Packing lines in food, feed and building supplies still stack sacks and cartons by hand, or with gantries that fill the aisle. Mid-sized plants need a floor-mounted six-axis robot arm that lifts goods from a conveyor, stacks them on pallets around it, and sometimes tends a machine.

The arm works indoors, two shifts a day, in carton dust. It must hold its position when power fails. If the control fails at full speed, the turn about the base must still be stopped mechanically. No motor cable may hang where cartons pass, between elbow and tool. Site staff must be able to change a failed motor without taking the arm apart. The controller stands in its own cabinet and is not part of this job.

This is a middle-priced product: buyers compare prices, but a stopped line costs them more than a somewhat dearer arm.

| Need | Target or limit |
|---|---|
| Payload, gripper included | 50 kg, centred up to 200 mm out from the tool flange |
| Reach, base axis to wrist centre | 2,732 mm |
| Tool pointing straight down | flange from 300 to 2,000 mm above the floor (a 1.7 m stack plus gripper) |
| Turn about the base | at least 290° |
| Speed | base 120°/s, shoulder and elbow 80°/s, tool turn 400°/s, or more |
| Repeatability | 0.2 mm |
| Base, with connector | within 1,100 × 900 mm |
| Mass | 800 kg at most, for the plants' lift trucks |
| Supply | 400 V three-phase, 5 kW mean over a cycle |
| Gripper interface | ISO 9409-1-125-6-M10 |
| Volume | 300 a year |

## Design

## What 50 kg at 2.7 m asks of the joints

The reach splits into a 400 mm shoulder offset, a 1,150 mm lower arm, and a forearm 1,160 long set 225 above the elbow: 400 + 1,150 + √(1,160² + 225²) = 2,732 mm.

Gravity at full stretch rules J2 and J3. Link weights times their distances give about 4,200 N m at J2 and 1,300 at J3 with the load at the flange. This is an estimate until the castings are weighed. A load centred 200 mm further out adds 490 N × 0.2 m = 98 N m to each. At J5 the load takes 490 × (0.285 + 0.2) = 238 N m, and the hand's own weight brings that to about 270. J4 sees the same when the hand points sideways.

Every kilogram at the wrist costs J2 9.81 × 2.33 = 23 N m, so the structure is light beyond the elbow.

## Where the drives go

| Choice | Taken | Rejected | Why |
|---|---|---|---|
| Shoulder load | reducer alone | spring or gas balancer | 4,300 N m is within a 4,900 N m reducer |
| Elbow drive | on the elbow axis | at the shoulder, with a push rod | 34 kg at 1.15 m costs J2 384 N m, but a rod nears its dead centres over J3's 175° |
| Lower arm | two sides and a bolted web | one-piece fork | the J2 reducer's output face stands 25 mm outside the arm's inner face, so a closed fork cannot pass over it |
| Base drive | motor beside a hollow reducer | motor on the axis | the six motor leads, 55 mm across as a bundle, need the axis |
| Wrist motors | in the fork | behind the elbow, with nested shafts | 7.2 kg at about 0.95 m costs J3 only 67 N m, and J4's bore stays free for cables |

## Six drives against their loads

Rated torque is the lesser of the reducer's limit and motor × ratio × 0.8, or 0.75 with a belt and a strain-wave reducer, rounded down.

| Axis | Motor, ratio | Needed, N m | Rated / peak, N m | Speed, °/s, at motor rpm |
|---|---|---|---|---|
| J1 | 22 N m, 124 | acceleration only | 2,180 / 4,900 | 140 at 2,890 |
| J2 | 35 N m, 193 | 4,300 | 4,900 / 9,300 | 93 at 2,990 |
| J3 | 9.6 N m, 201 | 1,400 | 1,540 / 4,000 | 108 at 3,620 |
| J4 | 4.1 N m, 116 | 270 | 380 / 660 | 205 at 3,980 |
| J5 | 3.2 N m, 120 | 270 | 285 / 560 | 295 at 5,900 |
| J6 | 3.2 N m, 75 | small if centred | 99 / 280 | 465 at 5,810 |

J6 could hold the load 200 mm beside its axis: 490 × 0.2 = 98 N m.

J1 to J4 use cycloidal reducers, whose own bearings carry the links. J2's peak tilts the J1 reducer with about 12 kN m, of 20.6 allowed. J3's peak tilts the J4 reducer with about 3.5, of 3.9. Both loads are estimates.

J2 and J3 have a second bearing on the far arm side. Its outer ring floats in the drum, so it does not fight the reducer's bearings. J5 and J6 use strain-wave reducers behind toothed belts. A pair of mitre gears takes J6 round the J5 axis.

## Stopping a runaway base

J1 turns ±165°. Three degrees later a dog under the turret meets a slider on a rod between two posts, and the slider folds a 30 × 2.5 mm steel tube. At an estimated 70 kN over 82 mm that absorbs 5.7 kJ, and friction adds some. The loaded arm holds an estimated 3.7 kJ at full speed, and a motor still driving at peak torque adds 4,900 × 0.082 / 0.322 = 1.2 kJ. Of these 4.9 kJ a 2 mm wall would take only 4.1. Only the tube and a buffer are then replaced.

## Iron below the elbow, aluminium beyond it

At 300 a year, sand patterns pay and dies do not. Most cast walls get 1.2° of draft, and most machined faces 3 mm of stock. Ductile iron gives the lower links stiffness. The forearm is a 6 mm aluminium tube of about 79 mm mean radius at its thin end. Even J3's full 4,000 N m there gives 4,000,000 / (π × 79² × 6) = 34 MPa, against a yield near 165 and a fatigue strength near 60.

| Pieces | Material | Process |
|---|---|---|
| Plinth, base, turret, arm sides, cross web, bearing carriers | ductile iron | sand-cast, machined |
| Elbow housing, forearm, fork, hand | aluminium A356, T6 | sand-cast, machined |
| Motor housing, covers | aluminium A356 | sand-cast, machined |
| Adapters, J4 ring, hand shroud, cable tubes, cartridge | aluminium 6061-T6 | turned |
| Conduit blocks, cable clamps, motor plates | aluminium 6061-T6 | milled |
| Spur gears | 16MnCr5 | turned, hobbed, hardened, ground |
| Tool flange, cross shafts, trunnion, spacers | steel C45 | turned |
| Stop dog, slider; rod; crush tubes | C45; 42CrMo4; S235 | milled; turned; sawn |
| Lids, channel covers, loop tray | aluminium 5052-H32 | laser-cut |
| Connector box, hood, base plates, cell strap | steel DC01 | laser-cut, some bent |
| Gaskets; battery board | rubber, foam; FR4 | die-cut; etched |

Motors, reducers, bearings, belts, mitre gears, seals and connectors are bought. Pilots centre the reducers' flanges and diamond pins clock them.

## Six leads through turning joints

One hybrid cable per motor carries power, brake and encoder. The bundle lies in a loop inside the base and rises through a 68 mm tube. Its 1.3 m of free length takes J1's 165° at about 130° a metre. Two 46 mm conduits cross the shoulder in free bends. The J5 and J6 leads run on through J4 and inside the forearm. Grommets and fittings are split, so the harness is made and tested on the bench.

## Building it and changing a motor

The turret, with its reducer, is bolted to the base from below. Then come the J2 reducer, near arm side, elbow, web and far side. The J2 and J3 motors then enter through the far side, and leave the same way. The wrist is built on its own bench. Two hatches in the fork reach its plugs without slackening a belt. The ten screws at the forearm's tip need a long bit through the tube. On site the robot is lowered onto its plinth, and eight M20 anchors go through base and plinth into the floor.

## Check against the brief

| Target | Verdict |
|---|---|
| 50 kg, 200 mm out | not shown yet, even for static holding: J5 is tightest, 270 of 285 N m, then J3, 1,400 of 1,540, too close for estimated weights. These must be worked out from the model, and a drive that falls short geared lower; life in motion to be tested |
| Reach | met, 2,732 mm |
| Tool down, 300 to 2,000 mm | met on the 200 mm plinth, 292 to 2,027 mm; without it the top would be 1,827 mm |
| Base turn | met, 330° where 290° is asked |
| Speeds | met by the motors' speed limits: 140, 93, 108 and 465°/s, against 120, 80, 80 and 400; with full load at full stretch, to be tested |
| Repeatability | to be tested |
| Base size | met, about 915 × 780 mm of 1,100 × 900 |
| Mass | missed as a whole, within the limit for each lift: 796 kg specified, as the parts add up by rough densities. Cables, conduits and grease aren't in that sum; an estimated 10 kg of them brings the whole to about 806 kg, over the limit. So the plinth, 81 kg of it, is lifted apart, which leaves 806 − 81 = 725 kg for the lift truck. The buyer must still say whether that counts; if not, at least 6 kg must come off, and as much again as the missing stops and sheet will add |
| 400 V, 5 kW mean | voltage met by 400 V motors; mean power to be tested |
| Gripper interface | met in size: screw circle, pin hole, 80 mm recess and the standard's outer diameter of 160 mm. The threads start at the face, so screws of the usual length fit. A flange of 148 mm with notches at its threads would save about 0.7 kg, but miss both. The standard's fits, H7 for recess and pin hole and h8 outside, must still go onto the drawing |
| Holding on power loss | brakes on all six motors; to be tested |
| Mechanical base stop | fitted; crush force to be tested. It doesn't rely on the motor's power being cut: the tube takes 70 × 0.082 = 5.7 kJ, against 3.7 + 1.2 = 4.9. Its wall of 2.5 mm folds at more force than one of 2 mm, about 70 kN instead of 50, so dog, rod, posts and the J4 reducer's tilt must still be recalculated for that |
| No motor cable outside the forearm | met: only the J5 and J6 leads go beyond the elbow, and they run inside |
| Motor change on site | **missed until there are locks**: the motors come out of the whole arm, but for J2 and J3 the far conduit must be freed and the bearing carrier taken out first; a loaded joint must be propped, as its brake leaves with the motor. A bolted lock for each of J2 to J5 must come with the robot. It must fit at any angle, since a failed motor can stop anywhere, and bear 1.5 times the torque needed above, which rests on estimated weights |
| Two shifts, dust | to be tested |
| Middle price, 300 a year | not costed; prices for drives and castings must be obtained before release |

The plinth is there because of J5. At 98° down, the hand passes under the fork with about 2 mm to spare, so the forearm can rise only 8° with the tool vertical. Both faces are left as cast, and their tolerances can use up that gap, so the hand's back must be machined clear there. Above the base's foot, the top is then 578 + 1,150 + 225 cos 8° + 1,160 sin 8° − 285 = 1,827 mm, which is 173 short. The plinth adds 200. The tool still gets low enough: with the lower arm 60° forward and the forearm 52° down, the flange is 200 + 578 + 1,150 cos 60° + 225 cos 52° − 1,160 sin 52° − 285 = 292 mm above the floor.

Other weak spots:
- Only J1 has a purpose-made mechanical stop. J2 and J3 need theirs too, sized for the loaded arm falling at full speed with the motor still driving; that energy is still to be worked out. They may cost some travel, but none of what full reach takes: J2's 90° forward, and 90 − arctan(225 / 1,160) = 79° of J3's 90° upward.
- The gripper's air and signals have no route inside the arm. One must be drawn; J4's 34 mm tube has room beside its two leads.
- The turret's thick J2 ring and the fork's lower wall may hide shrinkage, so the first castings there are sectioned.
- The plinth ends short of the base's tail, whose pocket, 18 mm deep, is open below. Dust can get through it, over the plinth's wall, to the cable loop, so a steel sheet must close the tail from below.
- The plinth's bosses narrow upward, as its hollow does, so its core box needs loose pieces for them.

The model that follows lacks the stops for J2 and J3, the locks, the sheet under the tail, and a route for the gripper's air and signals. I hold back its release for all four, and until the joints' loads are worked out, the hand's back is cut clear, the buyer has ruled on the mass, prices are obtained, the crush tube is tested and the parts that bear its force are recalculated.

design.py (build123d, millimetres) builds the pieces and their assembly, and ends with product, the parts list, where each made piece names the folder of its shop programs. Its other words: bodies: what moves as one, the first standing still; joins: how the copies of a body hold; joints: a tree, each at 0 in the pose drawn; couples: gears, screws, belts and cables; cables: drawn only; order: each copy with the way it comes from, and how far; show: about six seconds of the product at work; stands: false if it is held, hung or bolted down; mounted: what a wall, door or bench holds; carries: the load of its use; yearly: how many are made in a year; spec: the ratings, loads, sizes and flows of such a product; drives: what moves each axis; tools: tool points with their payload; tolerances: datums, sizes and fits that matter, by piece. Part 1 of 5:

FILE: design.py
"""Six-axis palletizing robot: 50 kg payload, 2,732 mm reach."""

import math
from contextlib import contextmanager
from functools import cache
from typing import NamedTuple

from build123d import *


# ---------------------------------------------------------------- axes
SHOULDER_OUT, SHOULDER_UP = 400, 578  # J1 axis to J2 axis, the base's foot to J2 axis
LOWER_ARM, ELBOW_UP, FOREARM, HAND = 1150, 225, 1160, 285  # J2 to J3, J3 to J4, on to J5, on to the flange face
POSE = {"J1": 20, "J2": 32, "J3": -18.5, "J4": 0, "J5": 0, "J6": 0}  # from: lower arm upright, forearm level
RANGE = {"J1": (-165, 165), "J2": (-90, 80), "J3": (-85, 90), "J4": (-75, 105), "J5": (-90, 98), "J6": (-360, 360)}  # J5 counts downward
SPEED = {"J1": 140, "J2": 93, "J3": 108, "J4": 205, "J5": 295, "J6": 465}

# ---------------------------------------------------------------- shop allowances and standard parts
STOCK, DRAFT = 3, 1.2  # on machined faces of castings; degrees
SLIP, CAST_SLIP, PRESS = 0.04, 0.1, 0.02  # off a spigot's diameter, and off one between two castings; onto a bearing journal's
PITCH = {3: 0.5, 4: 0.7, 5: 0.8, 6: 1, 8: 1.25, 10: 1.5, 12: 1.75, 16: 2, 17: 1, 18: 1.5, 23: 1, 30: 1.5, 36: 1.5, 40: 1.5}
CLEARANCE = {3: 3.4, 4: 4.5, 5: 5.5, 6: 6.6, 8: 9, 10: 11, 12: 13.5, 16: 17.5, 20: 22}
HEAD = {3: 5.5, 4: 7, 5: 8.5, 6: 10, 8: 13, 10: 16, 12: 18, 16: 24}  # ISO 4762
HEX_KEY = {3: 2.5, 4: 3, 5: 4, 6: 5, 8: 6, 10: 8, 12: 10, 16: 14}
KEY = {12: (4, 4, 2.5), 19: (6, 6, 3.5), 20: (6, 6, 3.5), 24: (8, 7, 4), 35: (10, 8, 5), 42: (12, 8, 5)}  # DIN 6885 by shaft: wide, high, deep in the shaft
BEARINGS = {"6005": (25, 47, 12), "61810": (50, 65, 7), "61818": (90, 115, 13), "61820": (100, 125, 13), "61830": (150, 190, 20), "61840": (200, 250, 24)}  # all sealed, 2RS
THIN_BEARINGS = {"61810": 52, "61818": 280, "61820": 310, "61830": 1400, "61840": 2700}  # grams
CORD, PILOT_CORD, FACE_CORD, SQUEEZED = 3, 2, 1.5, 0.8  # O-rings on reducers, on adapters and under flanges; the share of the cord that their grooves leave
RING_STEP = (4, SQUEEZED * FACE_CORD)  # the step for a flange's O-ring: wider than the pilot, deep
RAMP = {"lead": 1.5, "slope": 30}  # the lead-in of a bore that an O-ring slides into: its mouth is wider than the ring
DOWEL_LONG, GAUGE = {10: 24, 6: 16}, 5  # ISO 2338 by diameter; the pins of the mastering gauge
DIAMOND_LAND, DIAMOND_WAIST, DIAMOND_PLAY = 0.2, 0.7, 0.03  # a diamond pin's head: its two lands and its waist as shares of the diameter
DIAMOND_TIGHT = 0.02  # its shank is ground r6, and so is tight in any H7 hole
KEY_PLAY, EDGE_BREAK = 0.005, 0.4  # a side: a DIN 6885 key (h9) seats on both flanks of its keyway (JS9); on turned edges that a hand meets
TAPER_PLUGS = {10: (1, 8, 5), 12: (1.5, 10, 6), 18: (1.5, 10, 8), 30: (1.5, 12, 17)}  # DIN 906 by thread: pitch, long, key
CONDUIT, FITTING_THREAD, FITTING_DEEP, LINER = 46, 36, 12, 50  # the two cable conduits, their fittings' thread, and across the rubber liners of their clamps
X, Y, Z = Vector(1, 0, 0), Vector(0, 1, 0), Vector(0, 0, 1)


# ---------------------------------------------------------------- sketches and features
def facing(way, x=0, y=0, z=0):
    """The plane through a point that looks along way."""
    return Plane((x, y, z), x_dir=Y if abs(way.X) > 0.99 else (X - way * way.X).normalized(), z_dir=way)


def polar(radius, angle):
    return radius * math.cos(math.radians(angle)), radius * math.sin(math.radians(angle))


def bolt_circle(on, count, across, start=None):
    start = 180 / count if start is None else start
    return [on.from_local_coords(polar(across / 2, start + k * 360 / count)) for k in range(count)]


def rounded_corners(points):
    """For each corner (u, v) or (u, v, radius): where its rounding starts, its middle, and where it ends."""
    out = []
    for before, here, after in zip(points[-1:] + points[:-1], points, points[1:] + points[:1]):
        corner, radius = Vector(*here[:2]), here[2] if len(here) > 2 else 0
        a, b = (Vector(*before[:2]) - corner).normalized(), (Vector(*after[:2]) - corner).normalized()
        half = math.radians(a.get_angle(b)) / 2
        leg = radius / math.tan(half)
        out.append((corner + a * leg, corner + (a + b).normalized() * (radius / math.sin(half) - radius) if radius else None, corner + b * leg))
    return out


def outline(points, on=Plane.XY):
    """A sketch of straight sides and rounded corners."""
    corners, edges = rounded_corners(list(points)), []
    for (start, middle, end), following in zip(corners, corners[1:] + corners[:1]):
        if middle is not None:
            edges.append(Edge.make_three_point_arc(start, middle, end))
        if (following[0] - end).length > 1e-6:
            edges.append(Edge.make_line(end, following[0]))
    return on * Face(Wire(edges))


def oblong(u0, u1, v0, v1, radius=0):
    return [(u0, v0, radius), (u1, v0, radius), (u1, v1, radius), (u0, v1, radius)]


def arch(u, width, v0, v1):
    return [(u - width / 2, v0), (u + width / 2, v0), (u + width / 2, v1, width / 2), (u - width / 2, v1, width / 2)]


def inset(points, by):
    """An anticlockwise outline, moved inward."""
    out = []
    for before, here, after in zip(points[-1:] + points[:-1], points, points[1:] + points[:1]):
        corner, radius = Vector(*here[:2]), here[2] if len(here) > 2 else 0
        a, b = Z.cross((corner - Vector(*before[:2])).normalized()), Z.cross((Vector(*after[:2]) - corner).normalized())
        moved = corner + (a + b) * (by / (1 + a.dot(b)))
        out.append((moved.X, moved.Y, max(radius - math.copysign(by, a.cross(b).Z) * math.copysign(1, by), 0) if radius else 0))
    return out


def pad(points, on, height, draft=0, both=False, mode=Mode.ADD):
    """Extrudes an anticlockwise outline from a plane, with draft if it is cast."""
    if not draft:
        return extrude(outline(points, on), height, dir=on.z_dir, both=both, mode=mode)
    top = inset(points, abs(height) * math.tan(math.radians(draft)))
    sections = [outline(top, on.offset(-height))] * both + [outline(points, on), outline(top, on.offset(height))]
    return loft(sections, ruled=True, mode=mode)


def spin(points, on=Plane.XY, mode=Mode.ADD):
    """Revolves a section (radius, height) about a plane's normal."""
    return revolve(outline(points, Plane(on.origin, on.x_dir, -on.y_dir)), Axis(on.origin, on.z_dir), mode=mode)


def disc(on, across, low, high, bore=0, mode=Mode.ADD):
    return spin(oblong(bore / 2, across / 2, low, high), on, mode)


def boss(on, across, height, draft=5, mode=Mode.ADD):
    return spin([(0, 0), (across / 2, 0), (across / 2 - height * math.tan(math.radians(draft)), height), (0, height)], on, mode)


def rib(foot, top, low, high):
    """A cast rib or block between a plan at its foot and a smaller one at its top."""
    return loft([outline(foot, facing(Z, z=low)), outline(top, facing(Z, z=high))], ruled=True)


def print_on(radius, face, way):
    """The part of a round core's section that lies on an end face and forms it."""
    return [(radius, face), (radius, face + 15 * way), (0, face + 15 * way)][::way]


def skim(points, on, height=2 * STOCK):
    """Machines a face down to a plane."""
    pad(points, on, height, mode=Mode.SUBTRACT)


class Holes(NamedTuple):
    """Like holes, drilled into a face that looks along way."""
    way: Vector
    spots: list
    d: float
    depth: float
    kind: str = "drilled"  # or tapped, reamed
    through: bool = True
    counterbore: tuple = ()  # across, deep
    countersink: float = 0
    above: float = 0  # metal that may stand over the spots
    onward: float = None  # drilled on so far past the thread or the reamer
    fine: float = 0  # the pitch of a fine thread

    @property
    def pitch(self):
        return self.fine or PITCH[self.d] if self.kind == "tapped" else 0

    @property
    def core(self):
        return {"tapped": round((self.d - self.pitch) * 10 + 0.1) / 10, "reamed": self.d - 0.2}.get(self.kind, self.d)

    @property
    def drilled(self):
        usual = 0 if self.through else {"tapped": 3 * self.pitch, "reamed": 1.5}.get(self.kind, 0)
        return self.depth + (usual if self.onward is None else self.onward)

    def section(self):
        mouth = [(self.d / 2, self.above)]
        if self.counterbore:
            mouth = [(self.counterbore[0] / 2, self.above), (self.counterbore[0] / 2, -self.counterbore[1]), (self.d / 2, -self.counterbore[1])]
        if self.countersink:
            mouth = [(self.countersink / 2, 0), (self.d / 2, (self.d - self.countersink) / 2)]
        if self.through:
            return [(0, self.above), *mouth, (self.d / 2, -self.depth), (0, -self.depth)]
        step = [(self.core / 2, -self.depth), (self.core / 2, -self.drilled)] if self.drilled > self.depth else []
        return [(0, self.above), *mouth, (self.d / 2, -self.depth), *step, (0, -self.drilled - self.core / 2 * math.tan(math.radians(20)))]

    def seats(self):
        """Where the screws' heads bear."""
        return [facing(self.way, *(spot - self.way * (self.counterbore[1] if self.counterbore else 0))).location for spot in self.spots]

    def from_behind(self):
        return self._replace(way=-self.way, spots=[spot - self.way * self.depth for spot in self.spots])

    def threads(self):
        return [{"male": False, "d": self.d, "pitch": self.pitch, "from": list(spot), "to": list(spot - self.way * self.depth)} for spot in self.spots]


class Bolts(NamedTuple):
    """A bolt circle that two pieces share."""
    count: int
    across: float
    size: int
    start: float = None

    def tapped(self, on, depth, **more):
        return tapped(on.z_dir, bolt_circle(on, self.count, self.across, self.start), self.size, depth, **more)

    def clear(self, on, depth, **more):
        return clear(on.z_dir, bolt_circle(on, self.count, self.across, self.start), self.size, depth, **more)


class Dowel(NamedTuple):
    """Clocks a flange that a pilot centres: a diamond pin on a circle's +x side, between two screws, half in each piece."""
    across: float
    d: int

    def hole(self, on, through=0, **more):
        return reamed(on.z_dir, [on.from_local_coords((self.across / 2, 0))], self.d, through or DOWEL_LONG[self.d] / 2 + 1, bool(through), **more)


def tapped(way, spots, size, depth, through=False, **more):
    return Holes(way, [Vector(s) for s in spots], size, depth, "tapped", through, **more)


def clear(way, spots, size, depth, **more):
    return Holes(way, [Vector(s) for s in spots], CLEARANCE[size], depth, **more)


def reamed(way, spots, d, depth, through=False, **more):
    return Holes(way, [Vector(s) for s in spots], d, depth, "reamed", through, **more)


def grease_port(way, spots, size, deep, **more):
    """A taper plug tightens and seals in its short thread; the drilled way behind that is too narrow for the plug"""
    pitch, long, _ = TAPER_PLUGS[size]
    return tapped(way, spots, size, long + 2 * pitch, fine=pitch, onward=deep - long - 2 * pitch, **more)


def gauge_hole(way, spot, through=0):
    """For mastering: each joint has one in either link, and a gauge with two pins enters both only at the joint's zero"""
    return reamed(way, [spot], GAUGE, through or 8, bool(through), above=1, onward=0)


def level(angle):
    return Vector(*polar(1, angle))


def raised(angle):
    """From +x toward +z."""
    return Vector(polar(1, angle)[0], 0, polar(1, angle)[1])


def cut_vents(centre, vents, inner, outer):
    """Windows (angle, wide, from y, to y) through a drum that lies along y."""
    for angle, wide, start, end in vents:
        pad(oblong(start, end, -wide / 2, wide / 2, 20), Plane(centre, Y, raised(angle)).offset(inner), outer - inner)


def drill(*groups):
    for holes in groups:
        tool = Solid.revolve(outline(holes.section(), Plane.XZ), 360, Axis.Z)
        add([facing(holes.way, *spot).location * tool for spot in holes.spots], mode=Mode.SUBTRACT)


class Seat(NamedTuple):
    """A machined bore with a lead-in, opened out from a cored one."""
    on: Plane
    d: float
    depth: float
    cored: float
    lead: float = 0.8
    above: float = 0
    slope: float = 45


def sealed(seat):
    """The step at a pilot bore's mouth that holds the flange's O-ring, and the bore under it."""
    wider, deep = RING_STEP
    return seat._replace(d=seat.d + wider, depth=deep, lead=0), seat._replace(on=seat.on.offset(-deep), depth=seat.depth - deep, lead=0.3)


def bore(*seats):
    for seat in seats:
        r = seat.d / 2
        mouth = [(r + seat.lead, 0), (r, -seat.lead / math.tan(math.radians(seat.slope)))] if seat.lead else [(r, seat.above)]
        spin([(0, seat.above), *mouth, (r, -seat.depth), (0, -seat.depth)], seat.on, Mode.SUBTRACT)


class Turned(NamedTuple):
    """A round piece along z: steps (diameter, up to z) outside and inside, every edge chamfered; grooves (diameter, from, to)."""
    start: float
    outside: list
    inside: list = []
    grooves: list = []
    lead: float = 0.5

    def line(self, steps, sign):
        points, z = [], self.start
        for k, (d, end) in enumerate(steps):
            gaps = [sign * (d - steps[j][0]) / 2 if 0 <= j < len(steps) else 9 for j in (k - 1, k + 1)]
            low, high = (min(self.lead, gap) if gap > 0.2 else 0 for gap in gaps)
            points += [(d / 2 - sign * low, z)] * bool(low) + [(d / 2, z + low), (d / 2, end - high)] + [(d / 2 - sign * high, end)] * bool(high)
            z = end
        return [p for p, q in zip(points, [None] + points) if q is None or math.dist(p, q) > 1e-6]

    @property
    def end(self):
        return self.outside[-1][1]

    def section(self):
        return self.line(self.outside, 1) + (self.line(self.inside, -1) if self.inside else [(0, self.start), (0, self.end)])[::-1]


def turn(shape, on=Plane.XY):
    spin(shape.section(), on)
    for d, low, high in shape.grooves:
        disc(on, 2 * max(step[0] for step in shape.outside), low, high, d, Mode.SUBTRACT)


# ---------------------------------------------------------------- sizes of the bought drives
class Plug(NamedTuple):
    """A keyed hybrid plug for power, brake and encoder."""
    thread: int
    across: float
    long: float
    amps: int
    grams: int


class Servo(NamedTuple):
    """An AC servo motor with brake and absolute encoder. z = 0 is its flange face; the shaft points to -z."""
    name: str
    square: float
    pilot: float
    bolts: Bolts
    shaft: float
    reach: float
    flange: float
    ends: tuple  # of frame, brake and encoder
    cap: float
    corner: float  # radius on the body's edges
    grams: int
    end_screw: int
    plug: Plug
    box: tuple  # the terminal box on the +x side: out to, wide, from z, to z, radius on its edges
    socket: tuple  # where the plug goes in, and the way it points
    duct: bool = False

    @property
    def socket_on(self):
        return "encoder" if self.socket[0][2] == self.ends[2] else "frame"


class Reducer(NamedTuple):
    """A cycloidal or strain-wave reducer with its main bearing. z = 0 is its output face; the input is at +z."""
    name: str
    ratio: float
    carrier: float
    length: float
    spigot: float
    body: float
    flange: tuple  # across, from, to
    output_bolts: Bolts
    case_bolts: Bolts
    dowel: Dowel  # in the output
    bore: float
    grams: int
    rear_bolts: Bolts = None
    port: int = 0  # the thread of the grease inlet in its output, DIN 906

    @property
    def case_dowel(self):
        return Dowel(self.case_bolts.across, 6)


M40_PLUG, M23_PLUG, M17_PLUG = Plug(40, 46, 100, 70, 420), Plug(23, 28, 75, 30, 140), Plug(17, 21, 55, 15, 60)
J1_MOTOR = Servo("AC servo motor 3.5 kW 400 V 22 Nm, 3000 rpm max, 24 V brake, absolute encoder", 180, 114.3, Bolts(4, 200, 12), 35, 79, 20, (205, 254, 278), 120, 86, 21000, 8,
                 M40_PLUG, (139, 50, 185, 225, 12), ((114, 0, 185), -Z), True)
J2_MOTOR = Servo("AC servo motor 5.5 kW 400 V 35 Nm, 3000 rpm max, 24 V brake, absolute encoder", 180, 114.3, Bolts(4, 200, 12), 42, 113, 20, (190, 238, 265), 120, 89, 27500, 10,
                 M40_PLUG, (116, 54, 73, 127, 2), ((116, 0, 100), X))
J3_MOTOR = Servo("AC servo motor 3 kW 400 V 9.6 Nm, 5000 rpm max, 24 V brake, absolute encoder", 130, 110, Bolts(4, 145, 8), 24, 55, 12, (160, 200, 226), 90, 34, 12000, 6,
                 M23_PLUG, (93, 30, 115, 150, 14), ((0, 0, 226), Z))
J4_MOTOR = Servo("AC servo motor 1.3 kW 400 V 4.1 Nm, 5000 rpm max, 24 V brake, absolute encoder", 80, 70, Bolts(4, 90, 5), 19, 35, 8, (155, 195, 220), 72, 12, 4600, 6,
                 M17_PLUG, (100, 50, 74, 144, 6), ((72, -25, 109), -Y))
WRIST_MOTOR = Servo("AC servo motor 1 kW 400 V 3.2 Nm, 6000 rpm max, 24 V brake, absolute encoder", 80, 70, Bolts(4, 90, 5), 19, 30, 8, (105, 145, 170), 72, 12, 3600, 6,
                    M17_PLUG, (63, 24, 20, 45, 4), ((51.5, 0, 45), Z))
J1_REDUCER = Reducer("hollow cycloidal reducer 320C, 35.61:1, 3136 Nm, tilting moment 20580 Nm", 35.61, 350, 125, 160, 380, (440, 55, 85), Bolts(16, 280, 16), Bolts(24, 412, 12), Dowel(280, 10), 100, 79500)
J2_REDUCER = Reducer("cycloidal reducer 500N, 192.75:1, 4900 Nm", 192.75, 244, 137, 100, 284, (325, 35, 60), Bolts(12, 190, 16), Bolts(16, 305, 12), Dowel(190, 10), 62, 57000, Bolts(12, 266, 8), 30)
J3_REDUCER = Reducer("cycloidal reducer 160N, 201:1, 1600 Nm", 201, 170, 104, 60, 202, (238, 28, 46), Bolts(12, 130, 12), Bolts(16, 222, 10), Dowel(130, 10), 40, 22000, Bolts(6, 188, 6), 30)
J4_REDUCER = Reducer("hollow cycloidal reducer 120C, 36.75:1, 1176 Nm, tilting moment 3920 Nm", 36.75, 180, 92, 100, 210, (250, 10, 26), Bolts(12, 140, 10), Bolts(12, 233, 8), Dowel(140, 10), 60, 19500)
J5_REDUCER = Reducer("strain wave reducer size 40 with input seal, 80:1, 369 Nm mean, 675 Nm peak", 80, 100, 46, 28, 127, (158, 30, 44), Bolts(8, 50, 8), Bolts(12, 144, 6), Dowel(70, 10), 32, 4000, port=18)
J6_REDUCER = Reducer("strain wave reducer size 32, 50:1", 50, 90, 72, 28, 113, (138, 42, 57), Bolts(8, 56, 8), Bolts(12, 125, 5), Dowel(56, 6), 32, 3200, port=18)
SPIGOT_HIGH, MOTOR_PILOT_HIGH, ADAPTER_THICK = 5, 3, 22


# ---------------------------------------------------------------- base
FOOT, FOOT_CUT, FOOT_HIGH, FOOT_WALL = 390, 60, 28, 10
TAIL, TAIL_WIDE = 500, 200
NECK, NECK_TOP, FLARE, FLARE_TOP, BASE_WALL = 265, 174, 296, 120, 10
J1_SEAT, DECK_UNDER, DECK_TOP, DECK_BOSS = 142, 114, 134, 180
DRAIN_ANGLE, DRAIN_AT, DRAIN_UP, DRAIN, DRAIN_RING = 157.5, 165, 123, 8, 10  # J1's grease leaves through the reducer's output and a rib of the deck
TRAY_UP, TRAY_SCREWS = 7, [polar(266, 90 * k) for k in range(4)]
J1_GAUGE_ANGLE = -75
POD_FACE, POD_WIDE, POD_TOP = 345, 116, 124
WINDOW = oblong(-88, 88, 44, 108, 8)  # behind the side plates
PAD_AT, PAD_WIDE, PAD_HOLES = 152, 48, (54, 99)
DECK_RIBS = [side + angle for side in (0, 180) for angle in (-42, -21, 21, 42)]
FRONT_RIBS, GUSSET_AT, SIDE_RIB_AT = (-200, 0, 200), 232, -205
DUCT_END, DUCT_WIDE = 345, 75
NECK_BAND, NECK_MARK = (-104, 66, 146, 2), (-53, 2, NECK_TOP - 2, 1.5)  # raised on the near side: from angle, angle, up to, proud
GUSSET_PAD, FOOT_BOSSES = oblong(286, 318, FOOT_HIGH - 2, 72, 4), [(-212, -335, 16, 18), (-186, -372, 10, 8)]  # the bosses: x, y, across, high
# J1's stop. Three degrees past the range, the turret's dog strikes a slider on a rod between two posts, and the slider crushes one of two tubes.
# A tube folds at about 70 kN over 82, and takes up 5.7 kJ; the loaded arm has 3.7 at full stretch and speed, and a motor that still drives adds 1.2. The tube is then changed
STOP_AT, STOP_UP, STOP_BED, STOP_ROD, STOP_BORE, STOP_PLAY = 322, 143, POD_TOP - STOCK, 24, 24.5, 0.2
SLIDER_WIDE, SLIDER_HIGH, SLIDER_LONG = 40, 60, 54
CRUSH, CRUSH_WALL, CRUSH_LONG = 30, 2.5, 120
POST_IN, POST_OUT, POST_ROUND, POST_FOOT, POST_WEB, BED_WIDE = SLIDER_LONG / 2 + CRUSH_LONG + STOP_PLAY, 173, 18, 22, 118, 50
BUFFER, BUFFER_LONG, BUFFER_STUD, BUFFER_UP = 20, 10, (6, 10), 171
PLATE = [(-87, 30, 3), (87, 30, 3), (113, 42, 3), (113, 122, 5), (-113, 122, 5), (-113, 42, 3)]
PLATE_SCREWS = [(x, z) for x in (-100, 100) for z in (58, 103)]
FLOOR_BOLTS = [(a * u, b * v) for a in (-1, 1) for b in (-1, 1) for u, v in ((348, 282), (282, 348))]
FLOOR_DOWELS = [(-355, -105), (-355, 105)]
BOX_SCREWS, EARTH_AT = [(x, y) for x in (395, 445) for y in (-150, 150)], (420, 110)
FOOT_PLAN = [(x, y, 8) for x, y in [(-FOOT, FOOT_CUT - FOOT), (FOOT_CUT - FOOT, -FOOT), (FOOT - FOOT_CUT, -FOOT), (FOOT, FOOT_CUT - FOOT), (FOOT, -TAIL_WIDE), (TAIL, -TAIL_WIDE),
                                    (TAIL, TAIL_WIDE), (FOOT, TAIL_WIDE), (FOOT, FOOT - FOOT_CUT), (FOOT - FOOT_CUT, FOOT), (FOOT_CUT - FOOT, FOOT), (-FOOT, FOOT - FOOT_CUT)]]
BASE_SEAT = Seat(facing(Z, z=J1_SEAT), J1_REDUCER.spigot, J1_SEAT - DECK_UNDER + STOCK, J1_REDUCER.spigot - 2 * STOCK)
BASE_BOLTS = J1_REDUCER.output_bolts.clear(facing(-Z, z=DECK_UNDER), J1_SEAT - DECK_UNDER)
BASE_FLOOR_HOLES = clear(Z, [(x, y, FOOT_HIGH + 2) for x, y in FLOOR_BOLTS], 20, FOOT_HIGH + 2)
BASE_DOWELS = reamed(Z, [(x, y, FOOT_HIGH) for x, y in FLOOR_DOWELS], 16, FOOT_HIGH, True)
BASE_BOX_TAPS = tapped(Z, [(x, y, FOOT_HIGH) for x, y in (*BOX_SCREWS, EARTH_AT)], 6, FOOT_WALL, True)
BASE_PLATE_TAPS = {s: tapped(Y * s, [(x, s * POD_FACE, z) for x, z in PLATE_SCREWS], 6, 12) for s in (-1, 1)}
BASE_PAD_TAPS = {s: tapped(Y * s, [(x, s * POD_FACE, z) for x in (-PAD_AT, PAD_AT) for z in PAD_HOLES], 16, 20) for s in (-1, 1)}
BASE_ROD_HOLES = [Holes(Y * s, [Vector(STOP_AT, s * POST_OUT, STOP_UP)], STOP_BORE, POST_OUT - POST_IN) for s in (-1, 1)]
BASE_J1_DOWEL = J1_REDUCER.dowel.hole(BASE_SEAT.on)
BASE_DRAIN_WAY = Holes(Z, [level(DRAIN_ANGLE) * DRAIN_AT + Z * J1_SEAT], DRAIN, J1_SEAT - DRAIN_UP, through=False, counterbore=(DRAIN_RING + RING_STEP[0], RING_STEP[1]))
BASE_DRAIN_TAP = grease_port(level(DRAIN_ANGLE), [level(DRAIN_ANGLE) * (NECK + 0.5) + Z * DRAIN_UP], 12, NECK - DRAIN_AT + 5, above=2.5)
BASE_TRAY_TAPS = tapped(-Z, [(x, y, TRAY_UP) for x, y in TRAY_SCREWS], 5, 10)
BASE_GAUGE = gauge_hole(level(J1_GAUGE_ANGLE), level(J1_GAUGE_ANGLE) * NECK + Z * (NECK_TOP - 11), BASE_WALL + 2)


def stop_post(side, low):
    """It stands on the foot, and webs tie it to the duct and the neck"""
    def across(start, end):
        return sorted((side * start, side * end))

    top, middle, spare = STOP_UP + POST_ROUND, (POST_IN + POST_OUT) / 2, STOCK + 2.5
    with BuildPart(mode=Mode.PRIVATE) as post:
        pad([(STOP_AT - POST_FOOT, low), (STOP_AT + POST_FOOT, low), (STOP_AT + POST_ROUND, top, POST_ROUND), (STOP_AT - POST_ROUND, top, POST_ROUND)], Plane.XZ, TAIL_WIDE, both=True)
        pad(oblong(0, TAIL, *across(POST_IN - spare, POST_OUT + spare)), facing(Z, z=low), top - low + 1, DRAFT, mode=Mode.INTERSECT)
        pad(oblong(STOP_AT - 8, STOP_AT + 8, *across(DUCT_WIDE - 6, middle)), facing(Z, z=low), POST_WEB - low, DRAFT)
        pad(oblong(200, STOP_AT, *across(middle - 6, middle + 6)), facing(Z, z=low), POST_WEB - low, DRAFT)
    return post.part


@cache
def base_skin():
    low = FOOT_HIGH - 2
    with BuildPart() as skin:
        pad(FOOT_PLAN, facing(Z, z=-STOCK), FOOT_HIGH + STOCK, DRAFT)
        spin([(0, low), (FLARE, low), (NECK + 3, FLARE_TOP - 4), (NECK + 0.5, FLARE_TOP), (NECK - 0.7, NECK_TOP), (0, NECK_TOP)])
        for y in FRONT_RIBS:
            root = -math.sqrt(NECK ** 2 - (abs(y) + 8) ** 2)
            rib(oblong(8 - FOOT, root + 20, y - 8, y + 8), oblong(root - 14, root + 16, y - 5, y + 5), low, FLARE_TOP - 2)
        for s in (-1, 1):
            y = s * GUSSET_AT
            rib(oblong(100, FOOT - 8, y - 7, y + 7), oblong(104, 305, y - 4.5, y + 4.5), low, 110)
            rib(oblong(SIDE_RIB_AT - 7, SIDE_RIB_AT + 7, *sorted((s * 150, s * 300))), oblong(SIDE_RIB_AT - 4.5, SIDE_RIB_AT + 4.5, *sorted((s * 154, s * 212))), low, FLARE_TOP - 6)
            pad(oblong(-POD_WIDE - 2, POD_WIDE + 2, *sorted((s * 200, s * (POD_FACE + STOCK + 2))), 6), facing(Z, z=low), POD_TOP - low, DRAFT)
            for x in (-PAD_AT, PAD_AT):
                r, front = PAD_WIDE / 2, POD_FACE + STOCK
                with BuildPart(mode=Mode.PRIVATE) as lug:
                    pad([(x - r - 2, low), (x + r + 2, low), (x + r, POD_TOP - 2, r - 1), (x - r, POD_TOP - 2, r - 1)], Plane.XZ.offset(s * 190), s * (POD_FACE - 178))
                    pad(oblong(-FOOT, FOOT, -front - 2, front + 2), facing(Z, z=low), POD_TOP - low, DRAFT, mode=Mode.INTERSECT)
                add(lug.part)
        pad(oblong(200, DUCT_END, -DUCT_WIDE, DUCT_WIDE, 8), facing(Z, z=low), POD_TOP - low, DRAFT)
        add([stop_post(s, low) for s in (-1, 1)])
        for start, angle, top, proud in (NECK_BAND, NECK_MARK):
            revolve(outline([(NECK - 4, FLARE_TOP - 6), (NECK + proud + 0.6, FLARE_TOP - 6), (NECK + proud - 0.4, top), (NECK - 4, top)], Plane.XZ.rotated((0, 0, start))), Axis.Z, angle)
        pad(GUSSET_PAD, Plane.XZ.offset(GUSSET_AT), 8.5)
        for x, y, across, high in FOOT_BOSSES:
            boss(facing(Z, x, y, FOOT_HIGH - 1), across, high + 1)
        for x, y in FLOOR_BOLTS:
            boss(facing(Z, x, y, low), 48, STOCK + 4, 20)
        spin([(0, J1_SEAT + STOCK), (DECK_BOSS, J1_SEAT + STOCK), (DECK_BOSS + 3, DECK_TOP, 4), (NECK - BASE_WALL - 2, DECK_TOP, 6), (NECK - BASE_WALL, NECK_TOP + 5), (0, NECK_TOP + 5)], mode=Mode.SUBTRACT)
    return skin.part


@cache
def base_room():
    """The hollow under the deck, with its ribs, the foot's pockets and the ways to the windows and the connector box"""
    under, roof = -STOCK - 5, DECK_TOP - BASE_WALL - 1
    with BuildPart() as room:
        pad(inset([p[:2] for p in FOOT_PLAN], 14), facing(Z, z=under), FOOT_HIGH - FOOT_WALL - under)
        disc(Plane.XY, 2 * FLARE + 2, under, FOOT_HIGH, mode=Mode.SUBTRACT)
        for x, y in FLOOR_BOLTS + FLOOR_DOWELS:
            disc(facing(Z, x, y), 54 if (x, y) in FLOOR_BOLTS else 48, under, FOOT_HIGH, mode=Mode.SUBTRACT)
        spin([(0, under), (FLARE - BASE_WALL - 1, under), (FLARE - BASE_WALL - 1, FOOT_HIGH - 2, 10), (NECK - BASE_WALL, roof, 8), (DECK_BOSS - 6, roof, 4), (DECK_BOSS - 16, DECK_UNDER - STOCK),
              (BASE_SEAT.cored / 2, DECK_UNDER - STOCK), (BASE_SEAT.cored / 2, J1_SEAT + 8), (0, J1_SEAT + 8)])
        for angle in DECK_RIBS:
            pad([(DECK_BOSS - 16, DECK_UNDER - 2), (FLARE, 50), (FLARE, roof + 1), (DECK_BOSS - 16, roof + 1)], Plane.XZ.rotated((0, 0, angle)), 4.5, both=True, mode=Mode.SUBTRACT)
        pad(oblong(DECK_BOSS - 17, FLARE, DRAIN_UP - 12, roof + 1), Plane.XZ.rotated((0, 0, DRAIN_ANGLE)), 13, both=True, mode=Mode.SUBTRACT)
        for x, y in TRAY_SCREWS:
            disc(facing(Z, x, y), 18, TRAY_UP - STOCK, FOOT_HIGH - 2, mode=Mode.SUBTRACT)
            pad(oblong(0, FLARE - math.hypot(x, y), -6, 6), Plane((x, y, TRAY_UP + 3), (x, y, 0), Z), FOOT_HIGH - TRAY_UP - 6, mode=Mode.SUBTRACT)
        for s in (-1, 1):
            pad(WINDOW, Plane.XZ.offset(s * 245), s * (POD_FACE - 237))
            pad(oblong(-POD_WIDE + 9, POD_WIDE - 9, FOOT_HIGH + 2, POD_TOP - 9, 6), Plane.XZ.offset(s * 225), s * (POD_FACE - 243))
            for x in (-PAD_AT, PAD_AT):
                pad(arch(x, PAD_WIDE - 18, FOOT_HIGH - FOOT_WALL - 2, POD_TOP - 12), Plane.XZ.offset(s * 185), s * (POD_FACE - 217))
        pad(oblong(-DUCT_WIDE + BASE_WALL, DUCT_WIDE - BASE_WALL, FOOT_HIGH + 2, POD_TOP - 11, 10), Plane.YZ.offset(DUCT_END + 10), 230 - DUCT_END, 0.5)
    return room.part


def make_base():
    with BuildPart() as base:
        add(base_skin())
        add(base_room(), mode=Mode.SUBTRACT)
        skim(oblong(-TAIL - 5, TAIL + 5, -FOOT - 5, FOOT + 5), facing(-Z))
        disc(facing(Z, z=J1_SEAT), 2 * DECK_BOSS + 10, 0, 2 * STOCK, mode=Mode.SUBTRACT)
        disc(facing(-Z, z=DECK_UNDER), J1_REDUCER.output_bolts.across + 40, 0, 2 * STOCK, J1_REDUCER.output_bolts.across - 40, Mode.SUBTRACT)
        for x, y in FLOOR_BOLTS:
            disc(facing(Z, x, y, FOOT_HIGH + 2), 50, 0, 2 * STOCK, mode=Mode.SUBTRACT)
        for spot in BASE_TRAY_TAPS.spots:
            disc(facing(-Z, *spot), 26, 0, 2 * STOCK, mode=Mode.SUBTRACT)
        for s in (-1, 1):
            pad(oblong(-PAD_AT - PAD_WIDE, PAD_AT + PAD_WIDE, FOOT_HIGH, POD_TOP + 2), Plane.XZ.offset(s * POD_FACE), s * 8, mode=Mode.SUBTRACT)
            for face, way in ((POST_IN, -s), (POST_OUT, s)):
                pad(oblong(STOP_AT - POST_FOOT, STOP_AT + POST_FOOT, POD_TOP, NECK_TOP), Plane.XZ.offset(s * face), way * 8, mode=Mode.SUBTRACT)
        skim(oblong(STOP_AT - BED_WIDE / 2, STOP_AT + BED_WIDE / 2, -DUCT_WIDE - 5, DUCT_WIDE + 5), facing(Z, z=STOP_BED))
        bore(BASE_SEAT)
        drill(BASE_BOLTS, BASE_FLOOR_HOLES, BASE_DOWELS, BASE_BOX_TAPS, *BASE_PLATE_TAPS.values(), *BASE_PAD_TAPS.values(), *BASE_ROD_HOLES)
        drill(BASE_J1_DOWEL, BASE_DRAIN_WAY, BASE_DRAIN_TAP, BASE_TRAY_TAPS, BASE_GAUGE)
    return base.part


# The plinth lifts the tool to the top layer. The floor's anchors pass through base and plinth, and two dowels place the base on it
PLINTH_HIGH, PLINTH_WALL, PLINTH_BOSS, PLINTH_DOWEL_BOSS, PLINTH_CORE = 200, 12, 66, 52, 30
PLINTH_PLAN = FOOT_PLAN[:4] + FOOT_PLAN[8:]  # the foot without its tail
PLINTH_DOWELS = reamed(Z, [(x, y, 0) for x, y in FLOOR_DOWELS], 16, 30)


def make_plinth():
    low, high = -PLINTH_HIGH - STOCK, PLINTH_HIGH + 2 * STOCK
    with BuildPart() as plinth:
        pad(PLINTH_PLAN, facing(Z, z=low), high, DRAFT)
        pad(inset(PLINTH_PLAN, PLINTH_WALL), facing(Z, z=low - 1), high + 2, DRAFT, mode=Mode.SUBTRACT)
        for spots, across in ((FLOOR_BOLTS, PLINTH_BOSS), (FLOOR_DOWELS, PLINTH_DOWEL_BOSS)):
            for x, y in spots:
                boss(facing(Z, x, y, low), across, high, DRAFT)
        for x, y in FLOOR_BOLTS:
            disc(facing(Z, x, y), PLINTH_CORE, low - 1, STOCK + 1, mode=Mode.SUBTRACT)
        for face in (facing(Z), facing(-Z, z=-PLINTH_HIGH)):
            skim(oblong(-FOOT - 5, FOOT + 5, -FOOT - 5, FOOT + 5), face)
        drill(PLINTH_DOWELS)
    return plinth.part


# ---------------------------------------------------------------- turret
DISC, DISC_LOW, DISC_TOP, SKIRT, SKIRT_LOW, STEP, STEP_TOP, TURRET_WALL = 295, 204, 300, 267, 178, 258, 323, 8
J1_CASE_SEAT, J1_HUB, J1_GEAR_ROOM = J1_SEAT + J1_REDUCER.flange[2], 222, 213
J1_BEARING_AT, J1_BEARING_BOSS = 302, 136  # the centre gear's bearing floats in a boss under the roof
CLAMP_SEAT, J1_MOTOR_SEAT, J1_MOTOR_AT, J1_MOTOR_RING = 331, 356, 140, 134
CHEEK, CHEEK_IN = 110, 101
CHEEK_SIDE = [(-252, 260), (200, 310), (232, 310), (232, 456, 45), (-125, 684, 60), (-400, 700), (-520, 535), (-562, 512, 6), (-548, 424, 70)]
CHEEK_ROOT = [(-261, 290), (-226, 290), (-226, 313), (-248, 313)]  # cored from below, so that the wall stays even where the cheeks cross the step
ARCH, BLOCK_AT, BLOCK_UP, BLOCK_SEAT = arch(18, 152, 334, 420), -218, 378, 107
ACCESSORY_PAD, ACCESSORY_FACE = oblong(-25, 150, 430, 536, 8), 122
PANEL, PANEL_DEEP = [(102, 334, 4), (188, 334, 12), (188, 410, 10), (164, 426, 10), (102, 426, 4)], 1.5
LUG, LUG_WIDE, LUG_LOW, LUG_TOP = 366, 46, 208, 242
DOG_SPIGOT, DOG_SCREWS = 24, [(x, y) for x in (-12.5, 12.5) for y in (-17, 17)]
STEP_LUG, CHEEK_LUG = oblong(-221, -211, DISC_TOP - 4, STEP_TOP - 2, 3), oblong(226, 238, 368, 384, 4)  # on the near side: under the conduit block, and on the cheek's rear edge
DRUM_NEAR, DRUM, DRUM_MID, DRUM_FAR, DRUM_END = 172, 160, 150, 141, 166
J2_OUTPUT = 195
J2_CASE_SEAT = J2_OUTPUT - J2_REDUCER.flange[2]
SUPPORT = {0: ("61840", 140), LOWER_ARM: ("61830", 188)}  # the support bearings and where they start; their outer rings float in the drums, so that only the reducers locate the arm
LEAD_ANGLE = {"J2": -30, "J3": -60}  # where the motor's terminal box and the adapter's grease outlet point
J2_VENTS = [(LEAD_ANGLE["J2"], 116, -66, 94), (40, 96, -66, 94)]  # the motor's air goes in at the lower one, which also passes its plug, and out at the upper
CLAMP_SCREWS = [(x, y) for x in (-58, 30) for y in (-60, 60)]
BLOCK_SCREWS = [(BLOCK_AT + x, BLOCK_UP - 22) for x in (-42, 42)]


def shoulder_plane(way, y=0):
    return facing(way, -SHOULDER_OUT, y, SHOULDER_UP)


TURRET_J1_SEAT = Seat(facing(-Z, z=J1_CASE_SEAT), J1_REDUCER.body + CAST_SLIP, 37, J1_REDUCER.body - 2 * STOCK, **RAMP)
TURRET_MOTOR_SEAT = Seat(facing(Z, J1_MOTOR_AT, 0, J1_MOTOR_SEAT), J1_MOTOR.pilot, 46, J1_MOTOR.pilot - 2 * STOCK)
TURRET_SEAL_SEAT = Seat(facing(Z, z=CLAMP_SEAT), 95, 10, 82)
TURRET_J2_SEATS = [Seat(shoulder_plane(-Y, -DRUM_END), J2_REDUCER.flange[0] + 3, DRUM_END - J2_CASE_SEAT, J2_REDUCER.body - 2 * STOCK),
                   Seat(shoulder_plane(-Y, -J2_CASE_SEAT), J2_REDUCER.body, 33, J2_REDUCER.body - 2 * STOCK, **RAMP)]
TURRET_BEARING_SEAT = Seat(shoulder_plane(Y, DRUM_END), BEARINGS["61840"][1] + SLIP, 31, BEARINGS["61840"][1] - 2 * STOCK)
TURRET_GEAR_SEAT = Seat(facing(-Z, z=J1_BEARING_AT), BEARINGS["61818"][1] + SLIP, BEARINGS["61818"][2] + 1, TURRET_SEAL_SEAT.cored)
TURRET_DOG_SEAT = Seat(facing(-Z, -STOP_AT, 0, LUG_LOW), DOG_SPIGOT, 12, 0, 0.5)
TURRET_DOWELS = J1_REDUCER.case_dowel.hole(TURRET_J1_SEAT.on), J2_REDUCER.case_dowel.hole(TURRET_J2_SEATS[1].on)
TURRET_J1_TAPS = J1_REDUCER.case_bolts.tapped(TURRET_J1_SEAT.on, 24)
TURRET_DOG_TAPS = tapped(-Z, [(x - STOP_AT, y, LUG_LOW) for x, y in DOG_SCREWS], 8, 22)
TURRET_MOTOR_TAPS = J1_MOTOR.bolts.tapped(TURRET_MOTOR_SEAT.on, 24)
TURRET_CLAMP_TAPS = tapped(Z, [(x, y, CLAMP_SEAT) for x, y in CLAMP_SCREWS], 6, 12)
TURRET_GREASE_TAPS = grease_port(Z, [(-110, y, CLAMP_SEAT) for y in (-55, 55)], 10, 21)
TURRET_J2_TAPS = J2_REDUCER.case_bolts.tapped(TURRET_J2_SEATS[1].on, 23)
TURRET_CHEEK_TAPS = {s: [tapped(Y * s, [(x, s * CHEEK, z) for x, z in spots], size, CHEEK - CHEEK_IN, True) for spots, size in (([(-93, 570), (-144, 482)], 8), ([(-332, 345)], 16))] for s in (-1, 1)}
TURRET_SKIRT_TAPS = [tapped(level(angle), [level(angle) * SKIRT + Z * (SKIRT_LOW + 15)], 6, TURRET_WALL + 1, True) for angle in (-155, 155)]
TURRET_GAUGES = gauge_hole(level(J1_GAUGE_ANGLE), level(J1_GAUGE_ANGLE) * SKIRT + Z * (SKIRT_LOW + 13), TURRET_WALL + 1), gauge_hole(-Z, (-SHOULDER_OUT, 14 - DRUM_END, SHOULDER_UP - DRUM_NEAR), 9)
TURRET_PAD_TAPS = [tapped(-Y, [(62 + x, -ACCESSORY_FACE, z) for x in xs for z in (458, 512)], size, ACCESSORY_FACE - CHEEK_IN, True) for xs, size in (((-42, 42), 12), ((0,), 8))]
TURRET_BLOCK_HOLES = {s: clear(Y * s, [(x, s * BLOCK_SEAT, z) for x, z in BLOCK_SCREWS], 6, BLOCK_SEAT - CHEEK_IN) for s in (-1, 1)}
TURRET_DRUM_TAPS = [tapped(-X, [(-SHOULDER_OUT - r, y, SHOULDER_UP)], 8, 22, True, above=2) for r, y in ((DRUM_MID, 28), (DRUM_FAR, 90))]


def shoulder_drum():
    end = DRUM_END + STOCK
    taper = (end - CHEEK_IN) * math.tan(math.radians(DRAFT))
    return [(0, -end), (DRUM_NEAR - taper, -end), (DRUM_NEAR, -CHEEK_IN), (DRUM, -CHEEK_IN), (DRUM, 8, 2), (DRUM_MID, 10), (DRUM_MID, 48, 3), (DRUM_FAR, 51), (DRUM_FAR, CHEEK_IN), (DRUM_FAR - taper, end), (0, end)]


@cache
def turret_skin():
    with BuildPart() as skin:
        spin([(0, SKIRT_LOW), (SKIRT, SKIRT_LOW), (SKIRT, DISC_LOW - 1, 2), (DISC, DISC_LOW + 1, 3), (DISC, DISC_TOP - 1, 5), (STEP + 2, DISC_TOP + 2, 4), (STEP, STEP_TOP, 4), (CHEEK - 10, STEP_TOP + 7), (0, STEP_TOP + 7)])
        pad(CHEEK_SIDE, Plane.XZ, CHEEK, DRAFT, both=True)
        for s in (-1, 1):
            pad(inset(arch(BLOCK_AT, 114, 332, 418), -4), Plane.XZ.offset(s * (CHEEK + 1)), -s * (CHEEK + 1 - BLOCK_SEAT), 20, mode=Mode.SUBTRACT)
            pad(PANEL, Plane.XZ.offset(s * (CHEEK + 1)), -s * (PANEL_DEEP + 1), 20, mode=Mode.SUBTRACT)
        spin(shoulder_drum(), shoulder_plane(Y))
        pad(inset(ACCESSORY_PAD, -1), Plane.XZ.offset(CHEEK_IN - 1), ACCESSORY_FACE + STOCK - CHEEK_IN + 1, 3)
        pad(oblong(-LUG, 10 - DISC + 6, LUG_LOW - STOCK - 1, LUG_TOP, 4), Plane.XZ, LUG_WIDE, DRAFT, both=True)
        pad(STEP_LUG, Plane.XZ.offset(CHEEK_IN), 52, DRAFT)
        pad(CHEEK_LUG, Plane.XZ.offset(CHEEK_IN - 1), CHEEK - CHEEK_IN + 1, DRAFT)
    return skin.part


@cache
def turret_rooms():
    """Between the cheeks; under the disc; in the drum"""
    wall, roof, hub_in = TURRET_WALL, STEP_TOP - 8, TURRET_J1_SEAT.cored / 2
    boss_out, boss_in, boss_low, boss_floor = J1_BEARING_BOSS / 2, TURRET_GEAR_SEAT.d / 2 - STOCK, J1_BEARING_AT - STOCK, J1_BEARING_AT + TURRET_GEAR_SEAT.depth - STOCK
    with BuildPart() as under:
        spin([(0, SKIRT_LOW - 15), (SKIRT + 2, SKIRT_LOW - 15), (SKIRT + 2, SKIRT_LOW), (SKIRT - wall, SKIRT_LOW), (SKIRT - wall, DISC_LOW + wall - 2), (SKIRT - wall + 2, DISC_LOW + wall),
              (DISC - wall - 3, DISC_LOW + wall + 1), (DISC - wall, DISC_LOW + wall + 4), (DISC - wall, DISC_TOP - wall - 3), (DISC - wall - 3, DISC_TOP - wall),
              (STEP - wall + 2, DISC_TOP - wall + 2), (STEP - wall, DISC_TOP - wall + 4), (STEP - wall, roof - 1, 4), (J1_HUB, roof + 1, 6), (J1_HUB, J1_CASE_SEAT - STOCK), (0, J1_CASE_SEAT - STOCK)])
        pad(oblong(-DISC, 20 - DISC, -LUG_WIDE - 30, LUG_WIDE + 30), facing(Z, z=DISC_LOW), DISC_TOP - DISC_LOW, mode=Mode.SUBTRACT)
        pad(CHEEK_ROOT, Plane.XZ, CHEEK_IN, both=True)
        disc(facing(Z, J1_MOTOR_AT), J1_MOTOR_RING, roof - 15, roof + 5, mode=Mode.SUBTRACT)
        spin([(0, J1_CASE_SEAT - 10), (hub_in, J1_CASE_SEAT - 10), (hub_in, J1_CASE_SEAT + 36), (J1_GEAR_ROOM - 3, J1_CASE_SEAT + 36), (J1_GEAR_ROOM, J1_CASE_SEAT + 39), (J1_GEAR_ROOM, roof + 1, 4), (130, roof + 1), (124, roof - 4),
              (boss_out + 2, roof - 4, 4), (boss_out, boss_low), (boss_in, boss_low), (boss_in, boss_floor), (TURRET_SEAL_SEAT.cored / 2, boss_floor), (TURRET_SEAL_SEAT.cored / 2, CLAMP_SEAT + 8), (0, CLAMP_SEAT + 8)])
        disc(facing(Z, J1_MOTOR_AT), TURRET_MOTOR_SEAT.cored, roof - 6, J1_MOTOR_SEAT + 8)
    with BuildPart() as bay:
        pad([(-539, 452), (-534, 432), (-302, 300), (-292, 304), (-262, 305), (-250, STEP_TOP + 3), (-132, STEP_TOP + 5), (250, STEP_TOP + 5), (250, 765), (-590, 765), (-590, 461), (-430, 461), (-430, 452)], Plane.XZ, CHEEK_IN, both=True)
        spin(shoulder_drum(), shoulder_plane(Y), Mode.SUBTRACT)
        pad(oblong(-128, 50, -80, 80, 10), facing(Z, z=STEP_TOP), CLAMP_SEAT + STOCK - STEP_TOP, mode=Mode.SUBTRACT)
        for (x, y, _), across in [(TURRET_MOTOR_SEAT.on.origin, J1_MOTOR_RING), *((spot, 30) for spot in TURRET_MOTOR_TAPS.spots)]:
            disc(facing(Z, x, y), across, STEP_TOP, J1_MOTOR_SEAT + STOCK, mode=Mode.SUBTRACT)
        for s in (-1, 1):
            pad(ARCH, Plane.XZ.offset(s * (CHEEK_IN - 2)), s * 18)
            disc(facing(Y * s, BLOCK_AT, 0, BLOCK_UP), CONDUIT - 6, CHEEK_IN - 2, CHEEK + 5)
    with BuildPart() as drum:
        seat_in, lip_in, bearing_in = TURRET_J2_SEATS[1].cored / 2, TURRET_J2_SEATS[0].d / 2 - STOCK, TURRET_BEARING_SEAT.cored / 2
        spin([(0, -DRUM_END - 10), (lip_in, -DRUM_END - 10), (lip_in, -J2_CASE_SEAT - STOCK), (seat_in, -J2_CASE_SEAT - STOCK), (seat_in, 32 - J2_CASE_SEAT), (DRUM - 14, 33 - J2_CASE_SEAT), (DRUM - 11, 36 - J2_CASE_SEAT),
              (DRUM - 10, 0), (DRUM_MID - 10, 8), (DRUM_MID - 10, 42), (DRUM_FAR - 10, 50), (DRUM_FAR - 10, DRUM_END - 34), (DRUM_FAR - 13, DRUM_END - 31), (bearing_in, DRUM_END - 30), (bearing_in, DRUM_END + 10), (0, DRUM_END + 10)], shoulder_plane(Y))
        cut_vents(shoulder_plane(Y).origin, J2_VENTS, 100, DRUM + 4)
    return bay.part, under.part, drum.part


def make_turret():
    with BuildPart() as turret:
        add(turret_skin())
        for room in turret_rooms():
            add(room, mode=Mode.SUBTRACT)
        disc(TURRET_J1_SEAT.on, 2 * J1_HUB + 10, 0, 2 * STOCK, mode=Mode.SUBTRACT)
        disc(TURRET_GEAR_SEAT.on, J1_BEARING_BOSS + 10, 0, 2 * STOCK, mode=Mode.SUBTRACT)
        skim(oblong(-LUG - 5, -DISC - 3, -LUG_WIDE - 5, LUG_WIDE + 5), facing(-Z, z=LUG_LOW))
        skim(oblong(-130, 52, -82, 82), facing(Z, z=CLAMP_SEAT))
        skim(oblong(-93, 93, -93, 93), TURRET_MOTOR_SEAT.on)
        skim(inset(ACCESSORY_PAD, -4), Plane.XZ.offset(ACCESSORY_FACE))
        for seat in (TURRET_J2_SEATS[0], TURRET_BEARING_SEAT):
            disc(seat.on, 2 * DRUM_NEAR, 0, 2 * STOCK, mode=Mode.SUBTRACT)
        bore(TURRET_J1_SEAT, *sealed(TURRET_MOTOR_SEAT), TURRET_SEAL_SEAT, *TURRET_J2_SEATS, TURRET_BEARING_SEAT, TURRET_GEAR_SEAT, TURRET_DOG_SEAT)
        drill(TURRET_J1_TAPS, TURRET_DOG_TAPS, TURRET_MOTOR_TAPS, TURRET_CLAMP_TAPS, TURRET_GREASE_TAPS, TURRET_J2_TAPS, *TURRET_PAD_TAPS, *TURRET_BLOCK_HOLES.values(), *TURRET_DRUM_TAPS)
        drill(*TURRET_DOWELS, *TURRET_GAUGES, *TURRET_SKIRT_TAPS, *sum(TURRET_CHEEK_TAPS.values(), []))
    return turret.part


# ---------------------------------------------------------------- lower arm
# Each side lies with J2 at its origin, J3 along +y, and z outward from the arm's middle. hand is 1 on the drive side, -1 on the support side.
SHOULDER_END, ELBOW_END, WAIST_RADIUS = 190, 146, 3900

SIDE_IN, CRANK, CRANK_FROM, CRANK_TO, SIDE_PARTING, SIDE_WALL = 170, 45, 720, 1000, 222, 6
SHOULDER_FACE, ELBOW_FACE = 232, 304
CROWN = [(0, 298), (230, 300), (460, 302), (690, 320), (920, 361), (1150, 390)]  # along the arm, height of the cable tunnel's crown
LOWER_MOUTH, UPPER_MOUTH = ((15, SHOULDER_FACE), (238, 301)), ((1135, ELBOW_FACE), (912, 360))  # the slopes that cut the tunnel open
TRUNK, TRUNK_FACE = oblong(-84, 108, 252, 934, 14), 167
CHANNEL = [(-58, 300, 12), (58, 300, 12), (58, 640, 12), (0, 640, 12), (0, 886, 12), (-58, 886, 12)]
CHANNEL_COVER = [(-80, 262, 12), (80, 262, 12), (80, 668, 12), (18, 668, 6), (18, 928, 12), (-80, 928, 12)]
CHANNEL_SCREWS = [(-50, 282), (0, 282), (-50, 906), (0, 906), (-70, 600), (70, 600)]
CROWN_HOLES = [(x, s) for x in (-24, 24) for s in (268, 880)]
WEB_FROM, WEB_TO, WEB_FRONT, WEB_BACK, WEB_HOLLOW, WEB_WALL, WEB_FLANGE, WEB_ROW = 680, 930, 21, 105, 42, 7, 13, 83
WEB_BOLTS, WEB_DOWELS = [(WEB_ROW, s) for s in (715, 775, 835, 895)], [(WEB_ROW, s) for s in (745, 865)]
J3_OUTPUT, HUB_WEB = 240, (20, 18)
COVERS = {0: (300, Bolts(6, 280, 5)), LOWER_ARM: (244, Bolts(6, 224, 5))}
# Each carrier's flange: across, thick, screws. It has no pilot: its bearing centres it in the drum, and its screws then clamp it there
CARRIERS = {0: (292, 18, Bolts(12, 272, 8)), LOWER_ARM: (236, 16, Bolts(6, 214, 8, 0))}
CARRIER_ROOM, SHELF = 4, 16  # added to flange and bearing for their openings; the shelf that carries the flange
SADDLE_AT, SADDLE_SCREWS = 968, 72  # on the drive side
# The far conduit leaves the support side aslant through a window, and goes round the elbow's drum without touching it. One clamp stands on the trunk, one on the rim.
WRAP, WRAP_LEAN, CLAMP_EYE = 146, 44, 40  # round the J3 axis; from the arm's length; from a clamp's seat to its middle
SLANT = Plane((0, LOWER_ARM, 0), level(-WRAP_LEAN), Z)  # the conduit rises along its y
TRUNK_CLAMP, TRUNK_CLAMP_TILT, RIM_CLAMP = (WRAP + CLAMP_EYE, -106, 190), 8, (-50, LOWER_ARM + WRAP, SIDE_IN + CRANK + 2)  # the first lies on the slant
RIM_BOSS, RIM_BOSS_TOP = 24, 242
CONDUIT_WINDOW, CONDUIT_WINDOW_FROM = oblong(WRAP - 31, WRAP + 31, -204, -76, 24), TRUNK_FACE + 7
MOUTH_POCKETS, POCKET_DEEP = ([(56, 152, 8), (112, 126, 90), (141, 84, 3), (126, 212, 8), (56, 212, 8)], [(62, 950, 8), (96, 950, 8), (101, 1060, 3), (84, 1040, 50), (62, 1030, 6)]), 2.5
RIM_BAND = [(*polar(r, angle), corner) for r, angle, corner in ((140, 38, 0), (158, 38, 2), (180, 70, 135), (146, 108, 0), (140, 108, 0), (140, 73, 0))]  # on the elbow's rim, toward the rear
INNER_SLOT = oblong(-146, -136, 214, 244, 4.5)


def ramp(along):
    return min(max((along - CRANK_FROM) / (CRANK_TO - CRANK_FROM), 0), 1)


def inner_face(along):
    return SIDE_IN + CRANK * ramp(along)


def outer_face(along):
    return SHOULDER_FACE + (ELBOW_FACE - SHOULDER_FACE) * ramp(along)


def waist_centre():
    a, b = WAIST_RADIUS + SHOULDER_END, WAIST_RADIUS + ELBOW_END
    along = (a * a - b * b + LOWER_ARM ** 2) / (2 * LOWER_ARM)
    return Vector(math.sqrt(a * a - along * along), along)


def side_half_width(along):
    centre = waist_centre()
    return centre.X - math.sqrt(WAIST_RADIUS ** 2 - (along - centre.Y) ** 2)


def side_plan(by, z):
    """The side's outline, moved inward: two round ends and two hollow flanks."""
    centre, top = waist_centre(), Vector(0, LOWER_ARM)
    low, high = centre.normalized() * (SHOULDER_END - by), top + (centre - top).normalized() * (ELBOW_END - by)
    waist, flip = Vector(centre.X - WAIST_RADIUS - by, centre.Y), lambda p: Vector(-p.X, p.Y)
    arcs = [(flip(low), (0, by - SHOULDER_END), low), (low, waist, high), (high, (0, LOWER_ARM + ELBOW_END - by), flip(high)), (flip(high), flip(waist), flip(low))]
    return Plane.XY.offset(z) * Face(Wire([Edge.make_three_point_arc(*arc) for arc in arcs]))


def cranked(under, low, over, high, start=-250, end=1400):
    """A layer that follows the crank, from low over one face to high over another."""
    line = [(start, 0), *((s, 300) for s in (CRANK_FROM, CRANK_TO) if start + 45 < s < end - 45), (end, 0)]
    points = [(s, under(s) + low, r) for s, r in line] + [(s, over(s) + high, r) for s, r in line[::-1]]
    return Solid.extrude(outline(points, Plane.YZ.offset(-250)), X * 500)


@cache
def crown(wall):
    """The tunnel on the outer face: two flanks and an arched top."""
    sections = []
    for along, top in CROWN:
        half, foot = side_half_width(along), min(outer_face(along), ELBOW_FACE - 20) - 7 - wall / 2
        base, ridge, top = half - 9 - wall * 0.9, half * 0.52 - wall * 0.4, top - wall
        a, b, c, d = (Vector(x, along + wall * (along - LOWER_ARM / 2) / 500, z) for x, z in ((-base, foot), (base, foot), (ridge, top - 11), (-ridge, top - 11)))
        sections.append(Wire([Edge.make_line(a, b), Edge.make_line(b, c), Edge.make_three_point_arc(c, (0, a.Y, top), d), Edge.make_line(d, a)]))
    return Solid.make_loft(sections)


def cut_mouths():
    for (s0, z0), (s1, z1) in (LOWER_MOUTH, UPPER_MOUTH):
        ds, dz = s1 - s0, z1 - z0
        pad([(s0 - ds / 2, z0 - dz / 2), (s1 + ds / 2, z1 + dz / 2), (s0 - ds / 2, 450)], Plane.YZ, 250, both=True, mode=Mode.SUBTRACT)


def handed(points, hand):
    return [(hand * p[0], *p[1:]) for p in points][::hand]


def hubs():
    """For each end: where it lies, its radius, inner face, outer face, reducer, the reducer's output face and the web's thickness."""
    return [(0, SHOULDER_END, SIDE_IN, SHOULDER_FACE, J2_REDUCER, J2_OUTPUT, HUB_WEB[0]), (LOWER_ARM, ELBOW_END, SIDE_IN + CRANK, ELBOW_FACE, J3_REDUCER, J3_OUTPUT, HUB_WEB[1])]


@cache
def side_plate():
    lean = math.tan(math.radians(DRAFT))
    with BuildPart() as plate:
        loft([side_plan(lean * abs(z - SIDE_PARTING), z) for z in (SIDE_IN - 5, SIDE_PARTING, ELBOW_FACE + 5)], ruled=True)
        add(cranked(inner_face, 0, outer_face, 0), mode=Mode.INTERSECT)
        outer = [face for face in plate.faces() if face.normal_at().Z > 0.5]
        chamfer([edge for edge in plate.edges() if sum(edge in face.edges() for face in outer) == 1], 4)
    return plate.part
